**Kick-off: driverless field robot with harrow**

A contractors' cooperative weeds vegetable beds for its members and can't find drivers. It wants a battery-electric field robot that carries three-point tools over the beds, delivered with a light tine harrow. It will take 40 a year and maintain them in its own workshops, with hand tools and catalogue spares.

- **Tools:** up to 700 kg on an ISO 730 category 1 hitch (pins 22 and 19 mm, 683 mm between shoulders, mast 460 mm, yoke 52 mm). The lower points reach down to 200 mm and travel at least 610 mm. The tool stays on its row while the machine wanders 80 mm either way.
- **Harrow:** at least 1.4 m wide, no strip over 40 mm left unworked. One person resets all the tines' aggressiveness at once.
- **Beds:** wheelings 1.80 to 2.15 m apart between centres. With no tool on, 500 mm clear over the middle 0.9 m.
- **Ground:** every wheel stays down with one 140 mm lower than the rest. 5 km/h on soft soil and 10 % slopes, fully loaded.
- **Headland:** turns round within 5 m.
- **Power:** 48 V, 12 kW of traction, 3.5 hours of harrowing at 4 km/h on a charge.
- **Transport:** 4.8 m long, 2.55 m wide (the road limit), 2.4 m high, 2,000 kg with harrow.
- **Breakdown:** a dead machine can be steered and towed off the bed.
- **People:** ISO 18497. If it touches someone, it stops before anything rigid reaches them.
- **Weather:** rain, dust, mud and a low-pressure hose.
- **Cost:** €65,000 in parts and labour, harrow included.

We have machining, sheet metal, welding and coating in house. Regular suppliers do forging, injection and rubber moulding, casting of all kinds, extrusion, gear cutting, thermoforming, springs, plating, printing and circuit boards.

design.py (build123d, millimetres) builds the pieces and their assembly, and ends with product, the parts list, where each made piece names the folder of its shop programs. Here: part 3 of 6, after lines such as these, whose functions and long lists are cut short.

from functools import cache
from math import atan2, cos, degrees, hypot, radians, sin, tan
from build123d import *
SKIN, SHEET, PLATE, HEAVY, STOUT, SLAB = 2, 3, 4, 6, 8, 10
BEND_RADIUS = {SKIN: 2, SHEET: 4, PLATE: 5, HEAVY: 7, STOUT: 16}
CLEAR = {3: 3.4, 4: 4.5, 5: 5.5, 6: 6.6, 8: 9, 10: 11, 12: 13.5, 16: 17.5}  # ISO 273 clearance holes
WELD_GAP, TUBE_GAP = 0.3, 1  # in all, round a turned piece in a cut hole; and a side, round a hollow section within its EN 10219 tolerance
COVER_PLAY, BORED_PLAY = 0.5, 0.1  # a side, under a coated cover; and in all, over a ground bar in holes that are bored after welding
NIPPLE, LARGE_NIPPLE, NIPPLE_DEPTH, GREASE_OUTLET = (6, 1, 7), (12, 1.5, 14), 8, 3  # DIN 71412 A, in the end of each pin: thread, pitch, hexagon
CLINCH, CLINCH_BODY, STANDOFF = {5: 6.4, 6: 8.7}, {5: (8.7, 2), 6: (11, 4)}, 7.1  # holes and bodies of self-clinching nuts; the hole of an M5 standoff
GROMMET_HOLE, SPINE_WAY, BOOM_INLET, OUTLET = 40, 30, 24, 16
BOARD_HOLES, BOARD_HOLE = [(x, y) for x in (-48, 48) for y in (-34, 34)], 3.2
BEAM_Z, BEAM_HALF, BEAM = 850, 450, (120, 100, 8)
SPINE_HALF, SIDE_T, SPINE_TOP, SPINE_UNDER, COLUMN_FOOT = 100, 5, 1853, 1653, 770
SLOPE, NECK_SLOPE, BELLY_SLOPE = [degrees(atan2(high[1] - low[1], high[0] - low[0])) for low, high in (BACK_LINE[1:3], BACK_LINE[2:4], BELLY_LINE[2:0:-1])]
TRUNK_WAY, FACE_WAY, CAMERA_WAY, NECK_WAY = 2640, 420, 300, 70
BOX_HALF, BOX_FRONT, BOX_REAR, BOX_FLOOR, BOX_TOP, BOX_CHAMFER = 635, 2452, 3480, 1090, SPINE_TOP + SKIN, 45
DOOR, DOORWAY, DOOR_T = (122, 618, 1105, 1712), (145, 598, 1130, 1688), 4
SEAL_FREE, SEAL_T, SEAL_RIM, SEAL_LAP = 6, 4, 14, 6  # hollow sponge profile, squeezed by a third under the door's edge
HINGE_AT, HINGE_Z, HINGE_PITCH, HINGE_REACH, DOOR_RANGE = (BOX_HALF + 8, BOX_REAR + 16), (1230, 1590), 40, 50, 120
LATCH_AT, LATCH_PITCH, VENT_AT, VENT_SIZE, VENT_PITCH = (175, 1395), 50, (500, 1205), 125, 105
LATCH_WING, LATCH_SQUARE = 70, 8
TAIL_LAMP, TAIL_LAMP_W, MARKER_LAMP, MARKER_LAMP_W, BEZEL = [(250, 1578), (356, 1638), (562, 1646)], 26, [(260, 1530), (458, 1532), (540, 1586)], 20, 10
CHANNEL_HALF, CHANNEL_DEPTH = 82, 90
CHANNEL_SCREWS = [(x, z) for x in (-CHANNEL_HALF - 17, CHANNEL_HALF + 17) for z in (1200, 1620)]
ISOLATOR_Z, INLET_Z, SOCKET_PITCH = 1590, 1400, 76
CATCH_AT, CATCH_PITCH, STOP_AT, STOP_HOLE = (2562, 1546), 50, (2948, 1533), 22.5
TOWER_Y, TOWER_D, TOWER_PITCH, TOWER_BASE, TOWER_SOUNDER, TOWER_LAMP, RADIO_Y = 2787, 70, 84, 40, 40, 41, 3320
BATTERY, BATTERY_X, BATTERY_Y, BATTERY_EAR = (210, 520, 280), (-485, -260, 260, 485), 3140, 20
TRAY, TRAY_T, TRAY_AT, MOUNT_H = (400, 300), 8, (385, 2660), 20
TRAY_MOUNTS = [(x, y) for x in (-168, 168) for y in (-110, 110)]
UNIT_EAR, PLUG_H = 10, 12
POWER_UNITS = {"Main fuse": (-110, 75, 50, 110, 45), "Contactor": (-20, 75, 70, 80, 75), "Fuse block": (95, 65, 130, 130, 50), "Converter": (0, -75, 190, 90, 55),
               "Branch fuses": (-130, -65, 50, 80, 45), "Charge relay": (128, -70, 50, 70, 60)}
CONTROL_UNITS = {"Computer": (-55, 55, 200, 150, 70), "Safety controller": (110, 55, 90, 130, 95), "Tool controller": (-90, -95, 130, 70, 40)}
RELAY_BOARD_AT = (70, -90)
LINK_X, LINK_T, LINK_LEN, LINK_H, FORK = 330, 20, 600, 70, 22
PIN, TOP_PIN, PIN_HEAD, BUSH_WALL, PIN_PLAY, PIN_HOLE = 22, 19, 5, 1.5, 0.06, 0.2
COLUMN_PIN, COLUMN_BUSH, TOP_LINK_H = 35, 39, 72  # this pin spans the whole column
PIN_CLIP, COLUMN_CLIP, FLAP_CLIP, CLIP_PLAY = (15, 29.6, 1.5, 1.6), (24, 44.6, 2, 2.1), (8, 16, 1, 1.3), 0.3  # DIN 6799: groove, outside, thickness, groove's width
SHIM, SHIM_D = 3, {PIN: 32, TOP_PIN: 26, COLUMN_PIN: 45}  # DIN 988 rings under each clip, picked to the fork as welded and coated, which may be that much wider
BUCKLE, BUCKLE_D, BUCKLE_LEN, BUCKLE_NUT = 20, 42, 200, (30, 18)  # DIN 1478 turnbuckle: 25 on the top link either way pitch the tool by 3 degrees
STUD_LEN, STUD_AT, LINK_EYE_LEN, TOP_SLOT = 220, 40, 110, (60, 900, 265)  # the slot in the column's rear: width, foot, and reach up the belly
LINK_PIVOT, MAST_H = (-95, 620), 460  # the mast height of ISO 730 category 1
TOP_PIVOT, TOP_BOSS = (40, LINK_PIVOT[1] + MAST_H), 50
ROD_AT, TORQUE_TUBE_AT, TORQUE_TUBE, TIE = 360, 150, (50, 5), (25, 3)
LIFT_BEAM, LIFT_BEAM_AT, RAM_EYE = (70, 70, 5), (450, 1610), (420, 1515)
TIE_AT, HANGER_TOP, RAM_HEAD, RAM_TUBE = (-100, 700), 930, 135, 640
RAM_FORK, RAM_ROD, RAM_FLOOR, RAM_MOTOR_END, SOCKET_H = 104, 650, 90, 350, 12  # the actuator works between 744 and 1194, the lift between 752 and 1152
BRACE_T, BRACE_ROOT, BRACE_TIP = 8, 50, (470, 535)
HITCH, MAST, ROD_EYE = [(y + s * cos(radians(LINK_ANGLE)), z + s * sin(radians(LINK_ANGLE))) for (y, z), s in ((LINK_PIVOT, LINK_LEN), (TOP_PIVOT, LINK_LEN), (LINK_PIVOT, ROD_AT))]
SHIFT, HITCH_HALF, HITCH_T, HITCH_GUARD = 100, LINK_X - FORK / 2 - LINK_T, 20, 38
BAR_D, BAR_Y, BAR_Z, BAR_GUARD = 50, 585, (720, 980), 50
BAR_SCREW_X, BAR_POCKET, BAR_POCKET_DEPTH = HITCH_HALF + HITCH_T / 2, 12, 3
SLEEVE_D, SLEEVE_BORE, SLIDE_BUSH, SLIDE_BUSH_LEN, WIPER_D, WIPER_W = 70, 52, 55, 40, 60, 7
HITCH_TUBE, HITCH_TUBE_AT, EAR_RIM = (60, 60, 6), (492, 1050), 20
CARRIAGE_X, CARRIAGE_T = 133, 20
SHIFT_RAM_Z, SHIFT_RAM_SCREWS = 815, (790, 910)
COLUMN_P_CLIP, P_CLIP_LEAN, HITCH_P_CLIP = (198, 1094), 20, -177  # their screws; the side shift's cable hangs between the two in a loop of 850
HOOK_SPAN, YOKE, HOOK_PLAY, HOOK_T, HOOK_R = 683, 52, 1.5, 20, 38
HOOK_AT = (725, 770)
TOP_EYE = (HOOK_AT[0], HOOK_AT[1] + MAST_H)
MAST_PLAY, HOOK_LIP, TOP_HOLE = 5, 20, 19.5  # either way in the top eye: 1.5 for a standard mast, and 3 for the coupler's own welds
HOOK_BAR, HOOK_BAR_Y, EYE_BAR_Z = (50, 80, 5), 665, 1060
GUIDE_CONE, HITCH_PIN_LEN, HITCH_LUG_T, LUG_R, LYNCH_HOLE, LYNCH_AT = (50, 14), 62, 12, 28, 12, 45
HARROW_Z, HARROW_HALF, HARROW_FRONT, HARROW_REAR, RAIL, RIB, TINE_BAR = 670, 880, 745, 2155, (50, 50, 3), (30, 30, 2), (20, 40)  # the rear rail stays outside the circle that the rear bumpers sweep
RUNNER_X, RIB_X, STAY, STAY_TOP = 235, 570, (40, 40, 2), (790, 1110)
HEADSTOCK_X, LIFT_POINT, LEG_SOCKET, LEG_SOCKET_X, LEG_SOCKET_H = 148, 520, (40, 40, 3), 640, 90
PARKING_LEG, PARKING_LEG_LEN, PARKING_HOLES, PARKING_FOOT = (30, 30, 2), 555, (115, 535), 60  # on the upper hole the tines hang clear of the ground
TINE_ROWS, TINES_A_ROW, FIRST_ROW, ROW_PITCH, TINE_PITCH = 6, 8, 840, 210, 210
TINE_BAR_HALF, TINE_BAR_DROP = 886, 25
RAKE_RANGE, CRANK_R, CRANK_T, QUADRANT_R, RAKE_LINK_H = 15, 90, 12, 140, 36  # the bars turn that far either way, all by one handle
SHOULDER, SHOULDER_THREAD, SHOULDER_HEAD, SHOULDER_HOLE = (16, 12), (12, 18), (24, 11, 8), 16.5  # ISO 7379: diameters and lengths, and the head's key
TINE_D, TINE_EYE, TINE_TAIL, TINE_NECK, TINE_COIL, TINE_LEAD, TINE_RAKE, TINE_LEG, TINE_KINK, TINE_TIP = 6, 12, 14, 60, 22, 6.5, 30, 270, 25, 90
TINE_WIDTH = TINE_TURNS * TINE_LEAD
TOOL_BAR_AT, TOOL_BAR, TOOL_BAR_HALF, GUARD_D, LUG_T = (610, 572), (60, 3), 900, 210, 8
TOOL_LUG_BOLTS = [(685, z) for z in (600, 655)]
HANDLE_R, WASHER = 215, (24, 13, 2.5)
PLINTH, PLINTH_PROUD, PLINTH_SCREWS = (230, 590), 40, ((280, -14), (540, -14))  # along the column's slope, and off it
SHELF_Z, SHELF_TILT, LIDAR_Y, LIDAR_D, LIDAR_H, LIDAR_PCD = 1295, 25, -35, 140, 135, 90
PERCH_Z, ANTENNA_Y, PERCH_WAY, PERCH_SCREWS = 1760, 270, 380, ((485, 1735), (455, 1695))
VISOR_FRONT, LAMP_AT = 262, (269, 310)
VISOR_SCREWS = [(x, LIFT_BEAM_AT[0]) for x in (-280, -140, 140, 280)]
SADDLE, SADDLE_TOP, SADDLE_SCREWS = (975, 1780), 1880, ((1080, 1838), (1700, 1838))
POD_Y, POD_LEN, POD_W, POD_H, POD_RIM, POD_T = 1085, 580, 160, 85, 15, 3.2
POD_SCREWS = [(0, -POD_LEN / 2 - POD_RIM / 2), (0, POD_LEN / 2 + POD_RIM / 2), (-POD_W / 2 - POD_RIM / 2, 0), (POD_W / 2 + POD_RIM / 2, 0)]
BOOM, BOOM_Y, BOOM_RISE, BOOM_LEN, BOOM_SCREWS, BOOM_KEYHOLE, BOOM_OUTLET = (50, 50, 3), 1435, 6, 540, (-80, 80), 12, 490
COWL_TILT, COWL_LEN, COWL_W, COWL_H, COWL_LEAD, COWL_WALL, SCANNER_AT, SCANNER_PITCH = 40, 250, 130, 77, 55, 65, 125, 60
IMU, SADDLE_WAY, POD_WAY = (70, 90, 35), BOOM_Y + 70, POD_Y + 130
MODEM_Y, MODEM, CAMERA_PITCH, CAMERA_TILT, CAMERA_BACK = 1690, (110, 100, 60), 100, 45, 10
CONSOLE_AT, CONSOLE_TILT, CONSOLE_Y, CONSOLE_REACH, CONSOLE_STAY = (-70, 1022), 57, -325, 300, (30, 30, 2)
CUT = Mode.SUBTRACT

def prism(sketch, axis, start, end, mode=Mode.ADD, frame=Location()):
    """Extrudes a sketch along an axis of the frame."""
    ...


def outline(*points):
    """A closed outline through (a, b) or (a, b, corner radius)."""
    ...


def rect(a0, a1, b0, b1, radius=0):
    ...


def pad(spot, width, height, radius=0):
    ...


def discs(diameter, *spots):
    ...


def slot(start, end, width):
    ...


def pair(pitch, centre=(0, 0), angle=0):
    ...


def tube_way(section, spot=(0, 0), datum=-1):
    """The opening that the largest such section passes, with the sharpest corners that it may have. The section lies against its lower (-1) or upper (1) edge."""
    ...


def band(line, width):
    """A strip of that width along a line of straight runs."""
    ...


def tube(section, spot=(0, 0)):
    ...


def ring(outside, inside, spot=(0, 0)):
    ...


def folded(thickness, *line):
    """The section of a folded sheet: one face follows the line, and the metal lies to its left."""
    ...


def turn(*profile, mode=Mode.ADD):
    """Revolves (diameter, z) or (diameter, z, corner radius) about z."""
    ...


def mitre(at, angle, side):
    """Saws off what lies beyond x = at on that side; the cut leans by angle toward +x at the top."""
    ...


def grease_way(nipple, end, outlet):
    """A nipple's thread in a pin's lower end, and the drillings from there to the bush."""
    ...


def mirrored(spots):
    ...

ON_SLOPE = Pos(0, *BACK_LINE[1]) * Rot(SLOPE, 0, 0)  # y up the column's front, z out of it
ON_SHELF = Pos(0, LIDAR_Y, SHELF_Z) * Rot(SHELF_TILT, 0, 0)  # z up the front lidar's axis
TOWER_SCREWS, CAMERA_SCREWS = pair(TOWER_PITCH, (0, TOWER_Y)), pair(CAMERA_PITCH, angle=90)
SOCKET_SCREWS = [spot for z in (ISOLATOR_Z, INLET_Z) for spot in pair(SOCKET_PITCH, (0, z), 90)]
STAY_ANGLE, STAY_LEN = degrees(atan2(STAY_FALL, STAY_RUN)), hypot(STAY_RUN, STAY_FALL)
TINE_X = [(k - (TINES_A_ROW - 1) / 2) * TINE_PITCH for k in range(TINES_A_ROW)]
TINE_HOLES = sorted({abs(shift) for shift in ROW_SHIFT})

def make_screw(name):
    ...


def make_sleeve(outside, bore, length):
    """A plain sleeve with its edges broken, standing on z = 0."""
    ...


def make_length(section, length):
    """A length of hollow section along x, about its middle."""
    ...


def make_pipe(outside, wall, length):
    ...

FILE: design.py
def make_lamp_bezel():
    """Frames the two light strips of a door."""
    strips = ((TAIL_LAMP, TAIL_LAMP_W), (MARKER_LAMP, MARKER_LAMP_W))
    with BuildPart() as part:
        for line, width in strips:
            prism(band(line, width + 2 * BEZEL), "y", -SKIN / 2, SKIN / 2)
        prism(band([TAIL_LAMP[0], MARKER_LAMP[0]], 2 * BEZEL), "y", -SKIN / 2, SKIN / 2)
        prism(band([TAIL_LAMP[-1], MARKER_LAMP[-1]], 2 * BEZEL), "y", -SKIN / 2, SKIN / 2)
        for line, width in strips:
            prism(band(line, width + 1), "y", -SKIN, SKIN, CUT)
    return part.part


def make_light_strip(line, width):
    with BuildPart() as part:
        prism(band(line, width), "y", -HEAVY / 2, HEAVY / 2)
    return part.part


def make_hinge_frame_leaf():
    """About the hinge's pin, for the left door. Its wing stops the door."""
    side = BOX_HALF - HINGE_AT[0]
    with BuildPart() as part:
        prism(rect(side, 0, -HINGE_REACH - 10, -8.5), "z", -32, 32)
        for z in (-32, 14):
            prism(outline((side, -9), (0, -9), (0, 0), (side, 0)), "z", z, z + 18)
            prism(discs(16), "z", z, z + 18)
            prism(rect(0, 24, -6, 0), "z", z, z + 18, frame=Rot(0, 0, 180 - DOOR_RANGE))
        prism(discs(8), "z", -14, 14)
        prism(discs(CLEAR[5], *pair(HINGE_PITCH, (-HINGE_REACH, 0), 90)), "x", side, 0, CUT)
    return part.part


def make_hinge_door_leaf():
    under = BOX_REAR + SEAL_T + DOOR_T - HINGE_AT[1]
    with BuildPart() as part:
        prism(rect(-HINGE_REACH - 20, -12, under, 0), "z", -32, 32)
        prism(rect(-12, 0, under + 2, 0), "z", -13.8, 13.8)
        prism(discs(16), "z", -13.8, 13.8)
        prism(discs(8.1), "z", -14, 14, CUT)
        prism(discs(CLEAR[5], *pair(HINGE_PITCH, (-HINGE_REACH - 10, 0), 90)), "y", under, 0, CUT)
    return part.part


def make_latch_body():
    """About the door's inner face, with z out through the door."""
    with BuildPart() as part:
        prism(slot(*pair(LATCH_PITCH, angle=90), 16), "z", -SEAL_T - SKIN + 0.2, 0)
        prism(discs(29), "z", -SEAL_T - SKIN + 0.2, DOOR_T + 2)
        prism(discs(12.1), "z", -10, 10, CUT)
        prism(discs(5, *pair(LATCH_PITCH, angle=90)), "z", -10, 0, CUT)
    return part.part


def make_latch_cam():
    """The cone on its tip rides up the wall and draws the door onto its seal."""
    behind, tip = -SEAL_T - SKIN, (-38, 0)
    with BuildPart() as part:
        prism(discs(12), "z", behind, DOOR_T + 2.2)
        prism(discs(18), "z", behind - 3, behind)
        prism(slot((0, 0), tip, 28), "z", behind - 7, behind - 3)
        with Locations((*tip, behind - 1.5)):
            Cone(13, 4, 3)
        prism(discs(26), "z", DOOR_T + 2.2, DOOR_T + 6)
        prism(pad((0, 0), LATCH_SQUARE, LATCH_SQUARE), "z", DOOR_T + 6, DOOR_T + 15.5)
        prism(discs(5), "z", DOOR_T + 4, DOOR_T + 16, CUT)
    return part.part


def make_latch_handle():
    with BuildPart() as part:
        prism(discs(32), "z", DOOR_T + 6, DOOR_T + 18)
        prism(slot(*pair(LATCH_WING - 16, angle=90), 16), "z", DOOR_T + 12, DOOR_T + 32)
        prism(pad((0, 0), LATCH_SQUARE + 0.1, LATCH_SQUARE + 0.1), "z", DOOR_T + 6, DOOR_T + 16, CUT)
        prism(discs(CLEAR[5]), "z", DOOR_T + 16, DOOR_T + 18, CUT)
        prism(discs(11), "z", DOOR_T + 18, DOOR_T + 32, CUT)
    return part.part


def make_vent():
    with BuildPart() as part:
        prism(pad((0, 0), VENT_SIZE, VENT_SIZE, 5), "z", 0, 10)
        prism(discs(VENT_PITCH - 22), "z", -40, 0)
        for row in range(-3, 4):
            prism(pad((0, 15 * row), 85, 8), "z", 4, 10, CUT)
        prism(discs(CLEAR[5], *pair(VENT_PITCH)), "z", 0, 10, CUT)
    return part.part


def make_socket_channel():
    wall, back, wing = BOX_REAR - SKIN, BOX_REAR - CHANNEL_DEPTH, CHANNEL_HALF + 30
    with BuildPart() as part:
        prism(folded(SKIN, (wing, wall), (CHANNEL_HALF - SKIN, wall), (CHANNEL_HALF - SKIN, back), (SKIN - CHANNEL_HALF, back), (SKIN - CHANNEL_HALF, wall), (-wing, wall)), "z", DOORWAY[2] - 10, DOOR[3] + 10)
        prism(discs(CLINCH[5], *CHANNEL_SCREWS), "y", wall - SKIN, wall, CUT)
        for holes in (discs(52, (0, ISOLATOR_Z), (0, INLET_Z)), discs(CLINCH[5], *SOCKET_SCREWS)):
            prism(holes, "y", back - SKIN, back, CUT)
    return part.part


def make_channel_cap():
    """Shuts the recess off from the inside of the box."""
    half, wall, back = CHANNEL_HALF - SKIN, BOX_REAR - SKIN, BOX_REAR - CHANNEL_DEPTH
    with BuildPart() as part:
        prism(outline((-half, wall), (-half, back, BEND_RADIUS[SKIN]), (half, back, BEND_RADIUS[SKIN]), (half, wall)), "z", 0, SKIN)
    return part.part


def panel_body(depth):
    prism(pad((0, 0), 70, SOCKET_PITCH + 18, 8), "z", 0, 6)
    prism(discs(50), "z", -depth, 22)
    prism(discs(CLEAR[5], *pair(SOCKET_PITCH, angle=90)), "z", 0, 6, CUT)


def make_isolator():
    with BuildPart() as part:
        panel_body(50)
        prism(pad((0, 0), 56, 14, 4), "z", 22, 46)
    return part.part


def make_charge_inlet():
    with BuildPart() as part:
        panel_body(35)
        prism(discs(58), "z", 14, 28)  # the sprung cap, shut
        prism(pad((0, 28), 24, 10, 2), "z", 6, 26)
    return part.part


def make_catch():
    with BuildPart() as part:
        prism(pad((0, 0), CATCH_PITCH + 20, 26, 5), "z", 0, 4)
        prism(outline((-16, 4), (16, 4), (16, 22, 5), (-16, 14, 4)), "y", -10, 10)
        prism(discs(CLEAR[5], *pair(CATCH_PITCH)), "z", 0, 4, CUT)
    return part.part


def make_stop_button():
    with BuildPart() as part:
        turn((0, -42), (19, -42), (19, -16), (22, -16), (22, 0), (34, 0), (34, 12), (20, 12), (20, 22), (42, 22), (42, 34, 8), (0, 34))
    return part.part


def make_tower_base():
    with BuildPart() as part:
        prism(slot(*pair(TOWER_PITCH), 18), "z", 0, 5)
        prism(discs(TOWER_D), "z", 0, TOWER_BASE)
        prism(discs(CLEAR[5], *pair(TOWER_PITCH)), "z", 0, 5, CUT)
    return part.part


def make_tower_sounder():
    with BuildPart() as part:
        prism(discs(TOWER_D), "z", 0, TOWER_SOUNDER)
        chamfer(part.edges().filter_by(GeomType.CIRCLE), 1.5)
        for angle in range(0, 360, 45):
            prism(pad((TOWER_D / 2, 0), 12, 5), "z", 10, TOWER_SOUNDER - 10, CUT, Rot(0, 0, angle))  # sound outlets
    return part.part


def make_tower_lamp():
    with BuildPart() as part:
        prism(discs(TOWER_D), "z", 0, TOWER_LAMP)
        chamfer(part.edges().filter_by(GeomType.CIRCLE), 1.5)
    return part.part


def make_radio_antenna():
    with BuildPart() as part:
        turn((0, -16), (16, -16), (16, 0), (80, 0), (80, 12), (72, 14), (66, 85, 10), (0, 85))
    return part.part


def make_battery():
    width, length, height = BATTERY
    with BuildPart() as part:
        prism(pad((0, 0), width, length, 10), "z", 0, height)
        chamfer(part.faces().sort_by(Axis.Z)[-1].edges(), 4)
        prism(pad((0, 0), 120, length + 4 * BATTERY_EAR - 6, 6), "z", 0, 6)
        prism(discs(CLEAR[8], *pair(length + 2 * BATTERY_EAR, angle=90)), "z", 0, 6, CUT)
        for y in (-170, 170):
            prism(outline((-65, height), (-65, height + 42, 14), (65, height + 42, 14), (65, height), (53, height), (53, height + 30, 6), (-53, height + 30, 6), (-53, height)), "y", y - 10, y + 10)
        prism(pad((0, 0), 90, 70, 4), "z", height, height + 2 * PLUG_H)
    return part.part


def tray(units, extra=()):
    with BuildPart() as part:
        prism(pad((0, 0), *TRAY, 8), "z", -TRAY_T, 0)
        prism(discs(CLEAR[6], *TRAY_MOUNTS), "z", -TRAY_T, 0, CUT)
        prism(discs(5, *[spot for unit in units.values() for spot in unit_screws(unit)]), "z", -TRAY_T, 0, CUT)
        for spot in extra:
            prism(discs(3, spot), "z", -TRAY_T, 0, CUT)
    return part.part


def unit_screws(unit):
    return pair(unit[3] + 2 * UNIT_EAR, unit[:2], 90)


def make_power_tray():
    return tray(POWER_UNITS)


def make_control_tray():
    return tray(CONTROL_UNITS, [(RELAY_BOARD_AT[0] + x, RELAY_BOARD_AT[1] + y) for x, y in BOARD_HOLES])


def make_rubber_mount():
    with BuildPart() as part:
        turn((0, -10), (6, -10), (6, 0), (25, 0), (25, MOUNT_H), (6, MOUNT_H), (6, MOUNT_H - 10), (0, MOUNT_H - 10))
    return part.part


# ---------------------------------------------------------------- lift

def make_link_hanger():
    front, under = -BEAM[0] / 2, BEAM_Z - BEAM[1] / 2
    y, z = LINK_PIVOT
    with BuildPart() as part:
        prism(outline((y - 35, z - 38, 32), (y + 30, z - 38, 30), (45, under), (front, under, 2 * BEAM[2]), (front, HANGER_TOP), (y - 35, HANGER_TOP)), "x", -SLAB / 2, SLAB / 2)
        prism(discs(PIN, LINK_PIVOT), "x", -SLAB, SLAB, CUT)
    return part.part


def make_hanger_face():
    with BuildPart() as part:
        prism(rect(-32, 32, LINK_PIVOT[1] + 45, HANGER_TOP, 3), "y", LINK_PIVOT[0] - 35 - PLATE, LINK_PIVOT[0] - 35)
    return part.part


def make_hanger_tie():
    return make_pipe(*TIE, 2 * (LINK_X - FORK / 2 - SLAB))


def make_lower_link():
    """Along y from its pivot."""
    with BuildPart() as part:
        prism(slot((0, 0), (LINK_LEN, 0), LINK_H), "x", -LINK_T / 2, LINK_T / 2)
        prism(discs(PIN + 2 * BUSH_WALL, (0, 0), (ROD_AT, 0), (LINK_LEN, 0)), "x", -LINK_T, LINK_T, CUT)
    return part.part


def make_torque_tube():
    return make_pipe(*TORQUE_TUBE, 2 * LINK_X - LINK_T)


def make_sway_brace():
    """A V from the torque tube to the links, which takes the tool's side force off them. It lies in their plane, and passes under the column's foot."""
    root, inside = TORQUE_TUBE_AT + TORQUE_TUBE[0] / 2, LINK_X - LINK_T / 2
    half = [(BRACE_ROOT, root), (inside, BRACE_TIP[0]), (inside, BRACE_TIP[1])]
    with BuildPart() as part:
        prism(outline(*half, (0, root + 18, 30), *[(-x, y) for x, y in half[::-1]]), "z", -BRACE_T / 2, BRACE_T / 2)
    return part.part

def link_eye(bush):
    """An end of the top link, about its pin, with a slot toward +y in which the turnbuckle's stud is welded."""
    half, tail = TOP_LINK_H / 2, BUCKLE / 2 + 12
    with BuildPart() as part:
        prism(outline((-half, -half, half - 1), (STUD_AT, -half, 40), (LINK_EYE_LEN, -tail, 5), (LINK_EYE_LEN, tail, 5), (STUD_AT, half, 40), (-half, half, half - 1)), "x", -LINK_T / 2, LINK_T / 2)
        prism(rect(STUD_AT, LINK_EYE_LEN, -(BUCKLE + WELD_GAP) / 2, (BUCKLE + WELD_GAP) / 2), "x", -LINK_T, LINK_T, CUT)
        prism(discs(bush), "x", -LINK_T, LINK_T, CUT)
    return part.part


def make_top_link():
    return link_eye(COLUMN_BUSH)


def make_top_link_end():
    return link_eye(TOP_PIN + 2 * BUSH_WALL)


def make_turnbuckle():
    """About its middle, where a tommy bar turns it; one end has a left-hand thread."""
    half = BUCKLE_LEN / 2
    end = [(BUCKLE_D - 10, half - 45), (BUCKLE, half - 25), (BUCKLE, half), (BUCKLE_NUT[0], half), (BUCKLE_NUT[0], half - 20), (BUCKLE_D, half - 42)]
    with BuildPart() as part:
        turn(*end, *[(d, -z) for d, z in end[::-1]])
        prism(discs(12), "y", -BUCKLE_D, BUCKLE_D, CUT)
    return part.part


def make_turnbuckle_stud():
    with BuildPart() as part:
        turn((0, 0), (BUCKLE, 0), (BUCKLE, STUD_LEN - 1.5), (BUCKLE - 3, STUD_LEN), (0, STUD_LEN))
    return part.part


TOP_BOSS_LEN = SPINE_HALF + 6 - FORK / 2


def make_top_boss():
    return make_sleeve(TOP_BOSS, COLUMN_PIN, TOP_BOSS_LEN)


def clevis_pin(diameter, grip, outlet, clip=PIN_CLIP, nipple=NIPPLE):
    """A headed pin whose E-clip stands just clear of the grip and the shims; grease leaves it that far from its head."""
    shank, groove, end = diameter - PIN_PLAY, grip + SHIM + CLIP_PLAY, grip + SHIM + 7
    root, *_, width = clip
    with BuildPart() as part:
        turn((0, -PIN_HEAD), (diameter + 4, -PIN_HEAD), (diameter + 6, 1 - PIN_HEAD), (diameter + 6, 0), (shank, 0), (shank, groove), (root, groove), (root, groove + width),
             (shank, groove + width), (shank, end - 1.5), (shank - 3, end), (0, end))
        grease_way(nipple, -PIN_HEAD, outlet)
    return part.part


GRIP, LONG_GRIP = FORK + 2 * SLAB, FORK + 2 * TOP_BOSS_LEN
LINK_OUTLET = (GRIP - SLAB) / 2  # under the bush both in a fork and at the hitch


def make_link_pin():
    return clevis_pin(PIN, GRIP, LINK_OUTLET)


def make_column_pin():
    return clevis_pin(COLUMN_PIN, LONG_GRIP, LONG_GRIP / 2, COLUMN_CLIP, LARGE_NIPPLE)


def make_mast_pin():
    return clevis_pin(TOP_PIN, GRIP, GRIP / 2)


LIFT_BEAM_HALF = LINK_X + GRIP / 2 + 4


def make_lift_beam():
    with BuildPart() as part:
        prism(tube(LIFT_BEAM), "x", -LIFT_BEAM_HALF, LIFT_BEAM_HALF)
        prism(discs(5, *[(x, 0) for x, _ in VISOR_SCREWS]), "z", 0, LIFT_BEAM[1], CUT)
    return part.part


def make_beam_cap():
    width, height, wall = LIFT_BEAM
    with BuildPart() as part:
        prism(pad((0, 0), width - wall, height - wall, 1.5 * wall), "x", -SHEET / 2, SHEET / 2)
    return part.part


def make_ram_ear():
    y, z = LIFT_BEAM_AT
    with BuildPart() as part:
        prism(outline((RAM_EYE[0] - 38, RAM_EYE[1] - 30, 28), (RAM_EYE[0] + 45, RAM_EYE[1] - 30, 28), (y + 55, z - 30, 20), (y + 55, z + 55, 30), (y - 55, z + 55, 30), (y - 68, z - 30, 20)), "x", -SLAB / 2, SLAB / 2)
        prism(tube_way(LIFT_BEAM, LIFT_BEAM_AT, 1), "x", -SLAB, SLAB, CUT)
        prism(discs(PIN, RAM_EYE), "x", -SLAB, SLAB, CUT)
    return part.part


def make_ram_tube():
    """The lift actuator hangs down z from its eye; the tube's collar is held in the gear head."""
    with BuildPart() as part:
        turn((35.1, 24 - RAM_HEAD), (64, 24 - RAM_HEAD), (64, 16 - RAM_HEAD), (56, 16 - RAM_HEAD), (56, -RAM_HEAD), (64, -RAM_HEAD), (64, 12 - RAM_TUBE), (52, -RAM_TUBE), (35.1, -RAM_TUBE))
    return part.part


def make_ram_motor():
    with BuildPart() as part:
        prism(slot((0, 0), (0, -60), 44), "x", -LINK_T / 2, LINK_T / 2)
        prism(slot((0, 0), (0, -78), 76), "z", -RAM_HEAD, -62)
        prism(discs(76, (0, -78)), "z", -RAM_MOTOR_END, -RAM_HEAD)
        prism(discs(24, (0, -78)), "z", -RAM_MOTOR_END - SOCKET_H, -RAM_MOTOR_END)  # keyed socket
        prism(discs(PIN + 0.05), "x", -LINK_T, LINK_T, CUT)
        prism(discs(35.1), "z", -RAM_HEAD, -RAM_FLOOR, CUT)
        add(make_ram_tube(), mode=CUT)
    return part.part


def make_ram_rod():
    """About the pin of its fork."""
    with BuildPart() as part:
        prism(outline((-22, -22, 20), (22, -22, 20), (22, RAM_FORK), (-22, RAM_FORK)), "x", -GRIP / 2, GRIP / 2)
        prism(rect(-FORK / 2, FORK / 2, -22, 88), "y", -22, 22, CUT)
        prism(discs(PIN + 0.05), "x", -GRIP, GRIP, CUT)
        prism(discs(35), "z", RAM_FORK, RAM_ROD)
    return part.part


# ---------------------------------------------------------------- hitch frame and side shift

def make_hitch_side():
    rear, front, foot, (y, z) = BAR_Y + BAR_GUARD, HITCH[0] - HITCH_GUARD, BAR_Z[0] - BAR_GUARD, HITCH_TUBE_AT
    with BuildPart() as part:
        prism(outline((BAR_Y - BAR_GUARD, foot, 35), (rear, foot, 35), (rear, BAR_Z[1] + BAR_GUARD, 35), (y + 40, z + 40, 15), (y - 40, z + 40, 15), (y - 40, z - 40, 15), (y, z - 90, 30),
                      (y, HITCH[1] + 85, 30), (front, HITCH[1] + 30, 30), (front, HITCH[1] - 30, 30)), "x", -HITCH_T / 2, HITCH_T / 2)
        for holes in (discs(PIN, HITCH), discs(BAR_D + BORED_PLAY, *[(BAR_Y, z) for z in BAR_Z]), discs(CLEAR[8], *[(BAR_Y, z) for z in SHIFT_RAM_SCREWS])):
            prism(holes, "x", -HITCH_T, HITCH_T, CUT)
        prism(discs(10, *[(0, z) for z in BAR_Z]), "y", BAR_Y, rear, CUT)
        prism(discs(10, (0, HITCH[1])), "y", front, HITCH[0], CUT)
    return part.part


def make_hitch_tube():
    with BuildPart() as part:
        add(make_length(HITCH_TUBE, 2 * HITCH_HALF))
        prism(discs(5, (HITCH_P_CLIP, 0)), "y", -HITCH_TUBE[0], 0, CUT)
    return part.part


def make_mast_ear():
    """Slides over the hitch tube, and is welded all round it from outside the fork."""
    (y, z), half = HITCH_TUBE_AT, HITCH_TUBE[0] / 2 + EAR_RIM
    with BuildPart() as part:
        prism(outline((y - half, z + half, 40), (y - half, z - half, 30), (y + half, z - half, 30), (MAST[0] + 48, MAST[1] + 5, 25), (MAST[0] - 5, MAST[1] + 48, 25)), "x", -SLAB / 2, SLAB / 2)
        prism(tube_way(HITCH_TUBE, HITCH_TUBE_AT, 1), "x", -SLAB, SLAB, CUT)
        prism(discs(TOP_PIN, MAST), "x", -SLAB, SLAB, CUT)
    return part.part


def make_shift_bar():
    """Chromed rod, ground to f7 as sold. A set screw stands in the pocket at each end, so that the bar cannot walk out of the hitch's sides."""
    with BuildPart() as part:
        prism(discs(BAR_D), "z", -HITCH_HALF - HITCH_T, HITCH_HALF + HITCH_T)
        chamfer(part.edges().filter_by(GeomType.CIRCLE), 2)
        prism(discs(BAR_POCKET, *pair(2 * BAR_SCREW_X, angle=90)), "y", BAR_D / 2 - BAR_POCKET_DEPTH, BAR_D / 2, CUT)
    return part.part


SLEEVE_HALF = HITCH_HALF - SHIFT


def make_shift_sleeve(seat=SLIDE_BUSH):
    """Each end holds a bush, and a wiper outside it."""
    mouth, floor = SLEEVE_HALF - WIPER_W, SLEEVE_HALF - WIPER_W - SLIDE_BUSH_LEN
    end = [(SLEEVE_BORE, floor), (seat, floor), (seat, mouth - 1 - (SLIDE_BUSH - seat) / 2), (SLIDE_BUSH + 2, mouth), (WIPER_D, mouth), (WIPER_D, SLEEVE_HALF - 0.5), (WIPER_D + 1, SLEEVE_HALF), (SLEEVE_D, SLEEVE_HALF)]
    with BuildPart() as part:
        turn(*end, *[(d, -z) for d, z in end[::-1]])
    return part.part


def make_wiper():
    with BuildPart() as part:
        turn((BAR_D + 2, 0), (WIPER_D, 0), (WIPER_D, 4.5), (BAR_D + 4, 4.5), (BAR_D + 2, WIPER_W - 0.5), (BAR_D, WIPER_W - 0.5), (BAR_D, 5))
    return part.part


def carriage_plate():
    """Holds the two sleeves, and in its rear edge the coupler's two bars."""
    front, rear, bar = BAR_Y - 52, HOOK_BAR_Y + HOOK_BAR[0] / 2 - 2 * HOOK_BAR[2], HOOK_BAR[1] / 2
    prism(outline((front, BAR_Z[0] - 52, 45), (BAR_Y + 45, BAR_Z[0] - 52, 30), (rear, HOOK_AT[1] - bar - 12, 5), (rear, EYE_BAR_Z + bar - 2 * HOOK_BAR[2]),
                  (BAR_Y + 35, EYE_BAR_Z + bar - 2 * HOOK_BAR[2], 20), (front, BAR_Z[1] + 30, 40)), "x", -CARRIAGE_T / 2, CARRIAGE_T / 2)
    for opening in (discs(SLEEVE_D + WELD_GAP, *[(BAR_Y, z) for z in BAR_Z]), *[tube_way(HOOK_BAR, (HOOK_BAR_Y, z)) for z in (HOOK_AT[1], EYE_BAR_Z)]):
        prism(opening, "x", -CARRIAGE_T, CARRIAGE_T, CUT)


def make_left_carriage_plate():
    with BuildPart() as part:
        carriage_plate()
        prism(discs(CLEAR[12], (BAR_Y, SHIFT_RAM_Z)), "x", -CARRIAGE_T, CARRIAGE_T, CUT)
    return part.part


def make_right_carriage_plate():
    with BuildPart() as part:
        carriage_plate()
        prism(slot((BAR_Y, SHIFT_RAM_Z), (BAR_Y, SHIFT_RAM_Z + 73), 74), "x", -CARRIAGE_T, CARRIAGE_T, CUT)
    return part.part


SHIFT_ROD_END = CARRIAGE_X - CARRIAGE_T / 2 + HITCH_HALF


def make_shift_ram():
    """Stands on its tail, with the motor toward +y."""
    with BuildPart() as part:
        prism(slot((0, -3), (0, 73), 68), "z", 0, 55)
        prism(discs(56), "z", 55, SHIFT_ROD_END - SHIFT - 5)
        prism(discs(66, (0, 70)), "z", 55, 220)
        prism(discs(28.1), "z", 30, SHIFT_ROD_END, CUT)
        prism(discs(8, *[(0, z - SHIFT_RAM_Z) for z in SHIFT_RAM_SCREWS]), "z", 0, 18, CUT)
    return part.part


def make_shift_rod():
    with BuildPart() as part:
        turn((0, 35 + SHIFT), (28, 35 + SHIFT), (28, SHIFT_ROD_END), (12, SHIFT_ROD_END), (12, SHIFT_ROD_END - 25), (0, SHIFT_ROD_END - 25))
    return part.part


HOOK_X = HOOK_SPAN / 2 + HOOK_PLAY


def make_hook_bar():
    return make_length(HOOK_BAR, 2 * HOOK_X)


def make_eye_bar():
    return make_length(HOOK_BAR, 2 * CARRIAGE_X + CARRIAGE_T + 20)


def make_lower_hook():
    """Open upward, with a flared mouth: the lift picks the tool up by its pins."""
    (y, z), front, seat = HOOK_AT, HOOK_BAR_Y - HOOK_BAR[0] / 2, PIN / 2 + 0.25
    with BuildPart() as part:
        prism(outline((front, z - 46, 6), (y - 30, z - 46, 10), (y - 22, z - HOOK_R), (y + HOOK_R, z - HOOK_R, HOOK_R - 2), (y + HOOK_R, z + HOOK_LIP, 6), (y + seat + 8, z + HOOK_LIP), (y + seat, z + HOOK_LIP - 8),
                      (y + seat, z), (y - seat, z), (y - seat, z + 20), (y - seat - 18, z + 46, 6), (front, z + 46, 6)), "x", -HOOK_T / 2, HOOK_T / 2)
        prism(discs(2 * seat, HOOK_AT), "x", -HOOK_T, HOOK_T, CUT)
    return part.part


def make_top_eye():
    """The top pin through it also keeps the lower pins down in their hooks."""
    (y, z), rear, top = TOP_EYE, HOOK_BAR_Y + HOOK_BAR[0] / 2, EYE_BAR_Z + HOOK_BAR[1] / 2
    with BuildPart() as part:
        prism(outline((HOOK_BAR_Y - 12, top), (rear, top, 2 * HOOK_BAR[2]), (rear, EYE_BAR_Z - 28), (rear + 18, EYE_BAR_Z - 28), (y + 15, top + 30, 30), (y + 34, z + 36, 28), (y - 26, z + 36, 28)), "x", -HOOK_T / 2, HOOK_T / 2)
        prism(slot((y, z - MAST_PLAY), (y, z + MAST_PLAY), TOP_HOLE), "x", -HOOK_T, HOOK_T, CUT)
    return part.part


TOP_GRIP = YOKE + 2 * SLAB
CLIP_WIRE = 4
CLIP_SEAT = TOP_GRIP + SHIM + CLIP_PLAY + CLIP_WIRE / 2


def make_top_pin():
    with BuildPart() as part:
        turn((0, -8), (28, -8, 2), (28, 0), (TOP_PIN - 0.1, 0), (TOP_PIN - 0.1, CLIP_SEAT + 10), (TOP_PIN - 6, CLIP_SEAT + 16), (0, CLIP_SEAT + 16))
        prism(discs(CLIP_WIRE + 0.5, (0, CLIP_SEAT)), "y", -TOP_PIN, TOP_PIN, CUT)
    return part.part


def make_r_clip():
    """About the top pin's cross hole, with its bow sprung onto that pin."""
    with BuildPart() as part:
        with BuildLine() as wire:
            FilletPolyline((0, -22), (0, 44), (18, 44), (18, 27), (5.5, 13), (13.1, 0), (5.5, -13), (12, -22), radius=CLIP_WIRE + 1)
        with BuildSketch(Plane(wire.line @ 0, z_dir=wire.line % 0)):
            Circle(CLIP_WIRE / 2)
        sweep(path=wire.line)
    return part.part


# ---------------------------------------------------------------- tine harrow

HITCH_LUG_X = HOOK_SPAN / 2 - GUIDE_CONE[1]
RUNNER_LEN, RAIL_HALF = HARROW_REAR - HARROW_FRONT - RAIL[0], HARROW_HALF + RAIL[0] / 2
STOW_X = RAIL_HALF - PARKING_HOLES[0]


def make_headstock():
    rail, high, front = HARROW_FRONT - RAIL[0] / 2, HARROW_Z + RAIL[1] / 2, TOOL_LUG_BOLTS[0][0] - 25
    with BuildPart() as part:
        prism(outline((front, 575, 10), (rail, 575, 10), (rail, high, 2 * RAIL[2]), (rail + RAIL[0] + 25, high), (STAY_TOP[0] + 40, STAY_TOP[1] + 40, 25), (STAY_TOP[0] - 45, STAY_TOP[1] + 40, 25),
                      (rail - 15, 850, 30), (rail - 15, high - 15, 10), (front, high - 15, 10)), "x", -SLAB / 2, SLAB / 2)
        prism(discs(10, *TOOL_LUG_BOLTS), "x", -SLAB, SLAB, CUT)
    return part.part


def make_hitch_lug():
    (y, z), rear, high = HOOK_AT, HARROW_FRONT + RAIL[0] / 2, HARROW_Z + RAIL[1] / 2
    with BuildPart() as part:
        prism(outline((rear - RAIL[0] + 2 * RAIL[2], high), (rear, high, 2 * RAIL[2]), (rear, HARROW_Z - 18), (rear + 22, HARROW_Z - 18), (rear + 22, high + 15, 20), (y + LUG_R, z + LUG_R, 25),
                      (y - LUG_R, z + LUG_R, 25), (y - LUG_R, z - 20, 25)), "x", -HITCH_LUG_T / 2, HITCH_LUG_T / 2)
        prism(discs(PIN + WELD_GAP, HOOK_AT), "x", -HITCH_LUG_T, HITCH_LUG_T, CUT)
    return part.part


def make_hitch_pin():
    """About its lug's outer face. The cone leads the hook to the shoulder."""
    cone, shoulder = GUIDE_CONE
    shank, end = PIN - 0.1, shoulder + HITCH_PIN_LEN
    with BuildPart() as part:
        turn((0, -HITCH_LUG_T - 4), (PIN - 2, -HITCH_LUG_T - 4), (PIN, -HITCH_LUG_T - 3), (PIN, 0), (cone, 0), (cone, 3), (PIN + 6, shoulder), (shank, shoulder), (shank, end - 3), (shank - 4, end), (0, end))
        prism(discs(LYNCH_HOLE, (0, shoulder + LYNCH_AT)), "y", -PIN, PIN, CUT)
    return part.part


def make_yoke_plate():
    (y, z), front, top = TOP_EYE, STAY_TOP[0] - RAIL[0] / 2, STAY_TOP[1] + RAIL[1] / 2
    with BuildPart() as part:
        prism(outline((front - 18, STAY_TOP[1] - 18), (front, STAY_TOP[1] - 18), (front, top, 2 * RAIL[2]), (front + RAIL[0] - 2 * RAIL[2], top), (y + 20, z + LUG_R, 25), (y - LUG_R - 10, z + LUG_R, 22)), "x", -SLAB / 2, SLAB / 2)
        prism(discs(TOP_HOLE, TOP_EYE), "x", -SLAB, SLAB, CUT)
    return part.part


def make_leg_socket():
    """Takes a parking leg and its bolt."""
    with BuildPart() as part:
        prism(tube(LEG_SOCKET), "z", 0, LEG_SOCKET_H)
        prism(discs(CLEAR[10], (0, LEG_SOCKET_H - 20)), "x", -LEG_SOCKET[0], LEG_SOCKET[0], CUT)
    return part.part


def make_parking_leg():
    """From its foot. At work it lies in the end of a cross rail."""
    with BuildPart() as part:
        prism(tube(PARKING_LEG), "x", -PARKING_LEG_LEN, 0)
        prism(discs(CLEAR[10], *[(-reach, 0) for reach in PARKING_HOLES]), "z", -PARKING_LEG[1], PARKING_LEG[1], CUT)
    return part.part


def make_parking_foot():
    with BuildPart() as part:
        prism(pad((0, 0), PARKING_FOOT, PARKING_FOOT, 8), "x", 0, PLATE)
    return part.part


def make_head_tube():
    return make_length(RAIL, 2 * HEADSTOCK_X - SLAB)


def make_cross_rail():
    with BuildPart() as part:
        add(make_length(RAIL, 2 * RAIL_HALF))
        prism(discs(CLEAR[10], *pair(2 * STOW_X)), "z", -RAIL[1], RAIL[1], CUT)
    return part.part


def make_runner():
    return make_length(RAIL, RUNNER_LEN)


def make_rib():
    return make_length(RIB, RUNNER_LEN)


def make_stay():
    with BuildPart() as part:
        prism(tube(STAY), "x", -20, STAY_LEN + 20)
        mitre(0, -STAY_ANGLE, -1)
        mitre(STAY_LEN, -STAY_ANGLE, 1)
    return part.part


def tine_bar(shift):
    with BuildPart() as part:
        prism(pad((0, 0), *TINE_BAR), "x", -TINE_BAR_HALF, TINE_BAR_HALF)
        for side in (1, -1):
            prism(discs(SHOULDER_THREAD[0]), "x", side * TINE_BAR_HALF, side * (TINE_BAR_HALF - SHOULDER_THREAD[1] - 4), CUT)
        prism(discs(8, *[(x + shift, 0) for x in TINE_X]), "y", -TINE_BAR[0], TINE_BAR[0], CUT)
    return part.part


def make_tine_bar_a():
    return tine_bar(TINE_HOLES[0])


def make_tine_bar_b():
    return tine_bar(TINE_HOLES[1])


def make_tine_bar_c():
    return tine_bar(TINE_HOLES[2])


def make_tine():
    """About its screw, on the bar's rear face: a hook, the coil, the raked leg and its tip."""
    rest = TINE_D / 2
    rake = Vector(0, sin(radians(TINE_RAKE)), -cos(radians(TINE_RAKE)))
    foot, centre = Vector(-TINE_EYE, rest, -TINE_NECK), Vector(-TINE_EYE, rest + TINE_COIL, -TINE_NECK)
    with BuildPart() as part:
        with BuildLine() as hook:
            Line((TINE_EYE, rest, -TINE_TAIL), (TINE_EYE, rest, 0))
            ThreePointArc((TINE_EYE, rest, 0), (0, rest, TINE_EYE), (-TINE_EYE, rest, 0))
            Line((-TINE_EYE, rest, 0), foot)
        sweep(Plane((TINE_EYE, rest, -TINE_TAIL)) * discs(TINE_D), hook.wire())
        root = centre + (foot - centre).rotate(Axis.X, TINE_RAKE) + Vector(TINE_WIDTH, 0, 0)
        with BuildLine() as prong:
            leg = Line(root, root + rake * TINE_LEG)
            middle = leg @ 1 + rake.rotate(Axis.X, -90) * TINE_COIL
            knee = TangentArc(leg @ 1, middle + (leg @ 1 - middle).rotate(Axis.X, -TINE_KINK), tangent=rake)
            Line(knee @ 1, knee @ 1 + (knee % 1) * TINE_TIP)
        sweep(Plane(root, z_dir=rake) * discs(TINE_D), prong.wire())
        prism(ring(2 * TINE_COIL + TINE_D + 0.2, 2 * TINE_COIL - TINE_D - 0.2, (centre.Y, centre.Z)), "x", foot.X - rest - 0.1, root.X + rest + 0.1)
    return part.part


def make_tine_screw():
    with BuildPart() as part:
        add(make_screw("ISO4017 M8x20").moved(Pos(0, 0, 3)))
        prism(discs(2 * TINE_EYE + TINE_D + 2), "z", 0, 3)
    return part.part


def make_tool_bar():
    return make_pipe(*TOOL_BAR, 2 * TOOL_BAR_HALF)


def make_tool_lug():
    y, z = TOOL_BAR_AT
    with BuildPart() as part:
        prism(outline((y - 46, z - 46, 40), (y + 46, z - 46, 40), (y + 100, z + 5, 10), (y + 100, z + 108, 10), (y + 50, z + 108, 10), (y + 30, z + 50), (y - 46, z + 46, 40)), "x", -LUG_T / 2, LUG_T / 2)
        prism(discs(TOOL_BAR[0] + WELD_GAP, TOOL_BAR_AT), "x", -LUG_T, LUG_T, CUT)
        prism(discs(CLEAR[10], *TOOL_LUG_BOLTS), "x", -LUG_T, LUG_T, CUT)
    return part.part


def make_end_guard():
    with BuildPart() as part:
        prism(discs(GUARD_D), "x", -HEAVY / 2, HEAVY / 2)
        prism(slot((55, 0), (GUARD_D, 0), 44), "x", -HEAVY, HEAVY, CUT)
        prism(discs(30), "x", -HEAVY, HEAVY, CUT)
    return part.part


def make_bar_hanger():
    """Under an outer runner, about a tine bar's pivot."""
    with BuildPart() as part:
        prism(outline((-28, TINE_BAR_DROP), (28, TINE_BAR_DROP), (20, -22, 20), (-20, -22, 20)), "x", -LUG_T / 2, LUG_T / 2)
        prism(discs(SHOULDER_HOLE), "x", -LUG_T, LUG_T, CUT)
    return part.part


def crank(*head):
    """About a tine bar's pivot. Its foot lies on the bar's top and front, away from the tines."""
    front, top = -TINE_BAR[0] / 2, TINE_BAR[1] / 2
    prism(outline((front - 14, -10, 5), (front, -10), (front, top), (-front, top), *head), "x", -CRANK_T / 2, CRANK_T / 2)
    prism(discs(SHOULDER_THREAD[0], (0, CRANK_R)), "x", -CRANK_T, CRANK_T, CUT)


def make_rake_crank():
    with BuildPart() as part:
        crank((20, CRANK_R + 20, 18), (-20, CRANK_R + 20, 18))
    return part.part


def make_harrow_handle():
    """The last row's crank. A bolt clamps it to the quadrant."""
    grip = [(20, 60), (20, HANDLE_R - 50), (45, HANDLE_R - 25, 20), (45, HANDLE_R + 35, 25)]
    with BuildPart() as part:
        crank(*grip, *[(-point[0], *point[1:]) for point in grip[:0:-1]])
        prism(discs(12, (0, QUADRANT_R)), "x", -CRANK_T, CRANK_T, CUT)
        prism(discs(40, (0, HANDLE_R)), "x", -CRANK_T, CRANK_T, CUT)
    return part.part


def make_quadrant():
    """On a rib's side, about the last row's pivot. The ends of its slot stop the clamp bolt; the link's screw has room in the opening below."""
    foot, top, sweep = TINE_BAR_DROP + 4, QUADRANT_R + 25, RAKE_RANGE - degrees((CLEAR[12] - 12) / 2 / QUADRANT_R)
    with BuildSketch() as way:
        SlotArc(CenterArc((0, 0), QUADRANT_R, 90 - sweep, 2 * sweep), CLEAR[12])
    with BuildPart() as part:
        prism(outline((-50, foot, 4), (50, foot, 4), (65, top, 25), (-65, top, 25)), "x", 0, LUG_T)
        prism(way.sketch, "x", 0, LUG_T, CUT)
        prism(slot(*pair(50, (0, CRANK_R - 2)), 22), "x", 0, LUG_T, CUT)
    return part.part


def make_rake_link():
    """From the first row's crank to the handle."""
    spots = [(row * ROW_PITCH, 0) for row in range(TINE_ROWS)]
    with BuildPart() as part:
        prism(slot(spots[0], spots[-1], RAKE_LINK_H), "x", -SLAB / 2, SLAB / 2)
        prism(discs(SHOULDER_HOLE, *spots), "x", -SLAB, SLAB, CUT)
    return part.part


def make_lifting_eye():
    """Stands on the stay, over the harrow's centre of mass."""
    with BuildPart() as part:
        prism(outline((-50, 0), (50, 0), (22, 60, 24), (-22, 60, 24)), "x", -LUG_T / 2, LUG_T / 2)
        prism(discs(30, (0, 28)), "x", -LUG_T, LUG_T, CUT)
    return part.part


# ---------------------------------------------------------------- sensors and lamps

STRADDLE = SPINE_HALF + COVER_PLAY + SHEET


def straddle(top, foot):
    """The section of a channel that sits over the spine."""
    return folded(SHEET, (STRADDLE, foot), (STRADDLE, top), (-STRADDLE, top), (-STRADDLE, foot))


def make_plinth():
    """In the frame of the column's slope."""
    with BuildPart() as part:
        prism(straddle(PLINTH_PROUD, -28), "y", *PLINTH)
        prism(discs(CLEAR[5], *PLINTH_SCREWS), "x", -STRADDLE, STRADDLE, CUT)
        prism(discs(OUTLET, (0, FACE_WAY)), "z", 0, PLINTH_PROUD, CUT)
    return part.part


SHELF_BEND = SLOPE - SHELF_TILT
SHELF_ROOT = ((ON_SLOPE.inverse() * ON_SHELF).position.Z - PLINTH_PROUD) / sin(radians(SHELF_BEND))


def make_lidar_shelf():
    """About the lidar's foot; its tab lies on the plinth."""
    tab = (SHELF_ROOT + 50 * cos(radians(SHELF_BEND)), 50 * sin(radians(SHELF_BEND)))
    with BuildPart() as part:
        prism(folded(PLATE, (0, 0), (SHELF_ROOT, 0), tab), "x", -LIDAR_D / 2, LIDAR_D / 2)
        with BuildSketch() as nose:
            add(discs(LIDAR_D))
            add(rect(-LIDAR_D, LIDAR_D, -LIDAR_D, 0), mode=Mode.INTERSECT)
        prism(nose.sketch, "z", 0, PLATE)
        for holes in (discs(CLEAR[6], *pair(LIDAR_PCD)), discs(5, *CAMERA_SCREWS)):
            prism(holes, "z", 0, PLATE, CUT)
    return part.part


def make_front_lidar():
    """On its tilted shelf its layers look from 2.5 to 47.5 degrees down, and meet the ground from 0.65 m ahead of the bumpers."""
    with BuildPart() as part:
        turn((0, 0), (LIDAR_D, 0), (LIDAR_D, 55, 4), (LIDAR_D - 36, 60), (LIDAR_D - 16, LIDAR_H - 14), (LIDAR_D - 10, LIDAR_H - 14), (LIDAR_D - 10, LIDAR_H, 8), (0, LIDAR_H))
        prism(discs(6, *pair(LIDAR_PCD)), "z", 0, 12, CUT)
    return part.part


def make_perch():
    front, root, rear = ANTENNA_Y - 50, 446, PERCH_SCREWS[0][0] + 22
    under = PERCH_Z - BEND_RADIUS[SHEET] - SHEET - 5
    with BuildPart() as part:
        prism(straddle(PERCH_Z, under), "y", front, root)
        for side in (1, -1):
            prism(outline((front, under), (front, PERCH_Z - 28), (root - 40, PERCH_Z - 84, 10), (rear - 25, PERCH_Z - 84, 10), (rear, under - 30, 10), (rear, under, 8)), "x", side * (STRADDLE - SHEET), side * STRADDLE)
        prism(discs(CLEAR[5], *PERCH_SCREWS), "x", -STRADDLE, STRADDLE, CUT)
        for hole in (discs(CLEAR[16], (0, ANTENNA_Y)), discs(OUTLET, (0, PERCH_WAY))):
            prism(hole, "z", under, PERCH_Z, CUT)
    return part.part


def make_gnss_antenna():
    with BuildPart() as part:
        turn((16, 0), (60, 0), (150, 16), (150, 30, 6), (100, 56, 40), (0, 58), (0, 24), (16, 24))
    return part.part


VISOR_Z = LIFT_BEAM_AT[1] + LIFT_BEAM[1] / 2


def make_visor():
    half, rear, notch = LINK_X - GRIP / 2 - 8, LIFT_BEAM_AT[0] + 30, 378
    with BuildPart() as part:
        prism(folded(SHEET, (rear, VISOR_Z + SHEET), (VISOR_FRONT + 20, VISOR_Z + SHEET), (VISOR_FRONT, VISOR_Z - 20)), "x", -half, half)
        prism(pad((0, rear), 2 * SPINE_HALF + 4, 2 * (rear - notch), 4), "z", VISOR_Z, VISOR_Z + SHEET, CUT)
        prism(discs(CLEAR[5], *VISOR_SCREWS), "z", VISOR_Z, VISOR_Z + SHEET, CUT)
        prism(discs(CLEAR[8], *mirrored([LAMP_AT])), "z", VISOR_Z, VISOR_Z + SHEET, CUT)
    return part.part


def make_lamp_body():
    """Hangs from its screw and shines toward -y."""
    with BuildPart() as part:
        prism(discs(26), "z", -34, 0)
        prism(pad((0, -72), 102, 84, 28), "y", -30, 32)
        chamfer(part.faces().sort_by(Axis.Y)[-1].edges(), 12)
        prism(discs(8), "z", -18, 0, CUT)
        add(make_lamp_lens(), mode=CUT)
    return part.part


def make_lamp_lens():
    """Its rim lies under the body's bezel."""
    with BuildPart() as part:
        prism(pad((0, -72), 86, 68, 22), "y", -35, -27)
        prism(pad((0, -72), 92, 74, 25), "y", -27, -24)
    return part.part


POD_SPOTS, BOOM_SPOTS = [(x, POD_Y + y) for x, y in POD_SCREWS], [(x, BOOM_Y) for x in BOOM_SCREWS]
SADDLE_UNIT_SPOTS = unit_screws((0, POD_Y, *IMU)) + unit_screws((0, MODEM_Y, *MODEM))


def make_saddle():
    nose = POD_Y - POD_LEN / 2 - POD_RIM
    with BuildPart() as part:
        prism(straddle(SADDLE_TOP, SPINE_TOP - 30), "y", *SADDLE)
        prism(outline((-88, SADDLE[0]), (-80, nose + 90, 100), (-30, nose, 30), (30, nose, 30), (80, nose + 90, 100), (88, SADDLE[0])), "z", SADDLE_TOP - SHEET, SADDLE_TOP)
        prism(discs(CLEAR[5], *SADDLE_SCREWS), "x", -STRADDLE, STRADDLE, CUT)
        for holes in (discs(CLINCH[5], *POD_SPOTS, *SADDLE_UNIT_SPOTS), discs(CLINCH[6], *BOOM_SPOTS), discs(SPINE_WAY, (0, SADDLE_WAY), (0, POD_WAY))):
            prism(holes, "z", SADDLE_TOP - SHEET, SADDLE_TOP, CUT)
    return part.part


def pod_dome():
    with BuildPart() as dome:
        for rise, length, width in ((0, 1, 1), (0.3, 0.96, 0.95), (0.6, 0.87, 0.85), (0.85, 0.72, 0.66), (1, 0.5, 0.36)):
            with BuildSketch(Plane.XY.offset(rise * POD_H)):
                SlotOverall(length * POD_LEN, width * POD_W, 90)
        loft()
    return dome.part


def make_pod():
    ends = pair(POD_LEN - POD_W, angle=90)
    with BuildSketch() as flange:
        add(slot(*ends, POD_W + 2 * POD_RIM))
        add(slot(*ends, POD_W - 1.6 * POD_T), mode=CUT)
    with BuildPart() as part:
        add(pod_dome())
        offset(amount=-POD_T, openings=part.faces().sort_by(Axis.Z)[0])
        prism(flange.sketch, "z", 0, POD_T)
        fillet(part.faces().filter_by(Plane.XY).filter_by_position(Axis.Z, POD_T - 0.1, POD_T + 0.1)[0].inner_wires()[0].edges(), 2)
        prism(discs(CLEAR[5], *POD_SCREWS), "z", 0, POD_T, CUT)
    return part.part


def make_boom_root():
    with BuildPart() as part:
        prism(tube(BOOM), "x", -SPINE_HALF, SPINE_HALF)
        for diameter, wall in ((CLEAR[6], -1), (BOOM_KEYHOLE, 1)):
            prism(discs(diameter, *[(x, 0) for x in BOOM_SCREWS]), "z", 0, wall * BOOM[1], CUT)
        prism(discs(BOOM_INLET), "y", 0, BOOM[0], CUT)
    return part.part

def make_boom():
    with BuildPart() as part:
        prism(tube(BOOM), "x", -10, BOOM_LEN + 40)
        mitre(0, BOOM_RISE, -1)
        mitre(BOOM_LEN, BOOM_RISE + COWL_TILT - 90, 1)
        prism(discs(OUTLET, (BOOM_OUTLET, 0)), "z", -BOOM[1], 0, CUT)
    return part.part


def make_cowl():
    """x down its slope from the boom's end, which meets its underside. A second one, turned over, guards the lidar from below; their walls leave it 270 degrees."""
    half, tip = COWL_W / 2, COWL_LEN - COWL_LEAD
    nose = half - SHEET - BEND_RADIUS[SHEET] - 1
    with BuildPart() as part:
        prism(folded(SHEET, (half, -COWL_H), (half, SHEET), (-half, SHEET), (-half, -COWL_H)), "x", -COWL_LEAD, COWL_WALL)
        prism(outline((COWL_WALL, -nose), (tip, -nose, nose - 2), (tip, nose, nose - 2), (COWL_WALL, nose)), "z", 0, SHEET)
        prism(discs(CLEAR[6], *pair(SCANNER_PITCH, (SCANNER_AT, 0))), "z", 0, SHEET, CUT)
    return part.part


def make_side_lidar():
    """Hangs from the cowl."""
    with BuildPart() as part:
        prism(pad((0, 0), 112, 104, 32), "z", -80, 0)
        turn((0, -80), (84, -80), (96, -140), (96, -150, 5), (0, -150))
        prism(discs(6, *pair(SCANNER_PITCH)), "z", -12, 0, CUT)
    return part.part


def make_camera():
    """Hangs under the lidar's shelf, and looks at the rows from 0.6 to 3 m ahead of the front axle"""
    lean = CAMERA_TILT - SHELF_TILT
    undercut = 36 * tan(radians(lean))
    with BuildPart() as part:
        prism(pad((0, 0), 40, CAMERA_PITCH + 20, 6), "z", -4, 0)
        prism(outline((-38, -4), (CAMERA_BACK, -4), (CAMERA_BACK, -52, 6), (undercut - 38, -52, 3), (-38, -16, 3)), "x", -32, 32)
        prism(discs(30), "z", -3, 6, frame=Pos(0, undercut / 2 - 38, -34) * Rot(90 + lean, 0, 0))
        prism(discs(CLEAR[5], *CAMERA_SCREWS), "z", -4, 0, CUT)
    return part.part


def make_console_stay():
    return make_length(CONSOLE_STAY, CONSOLE_REACH)
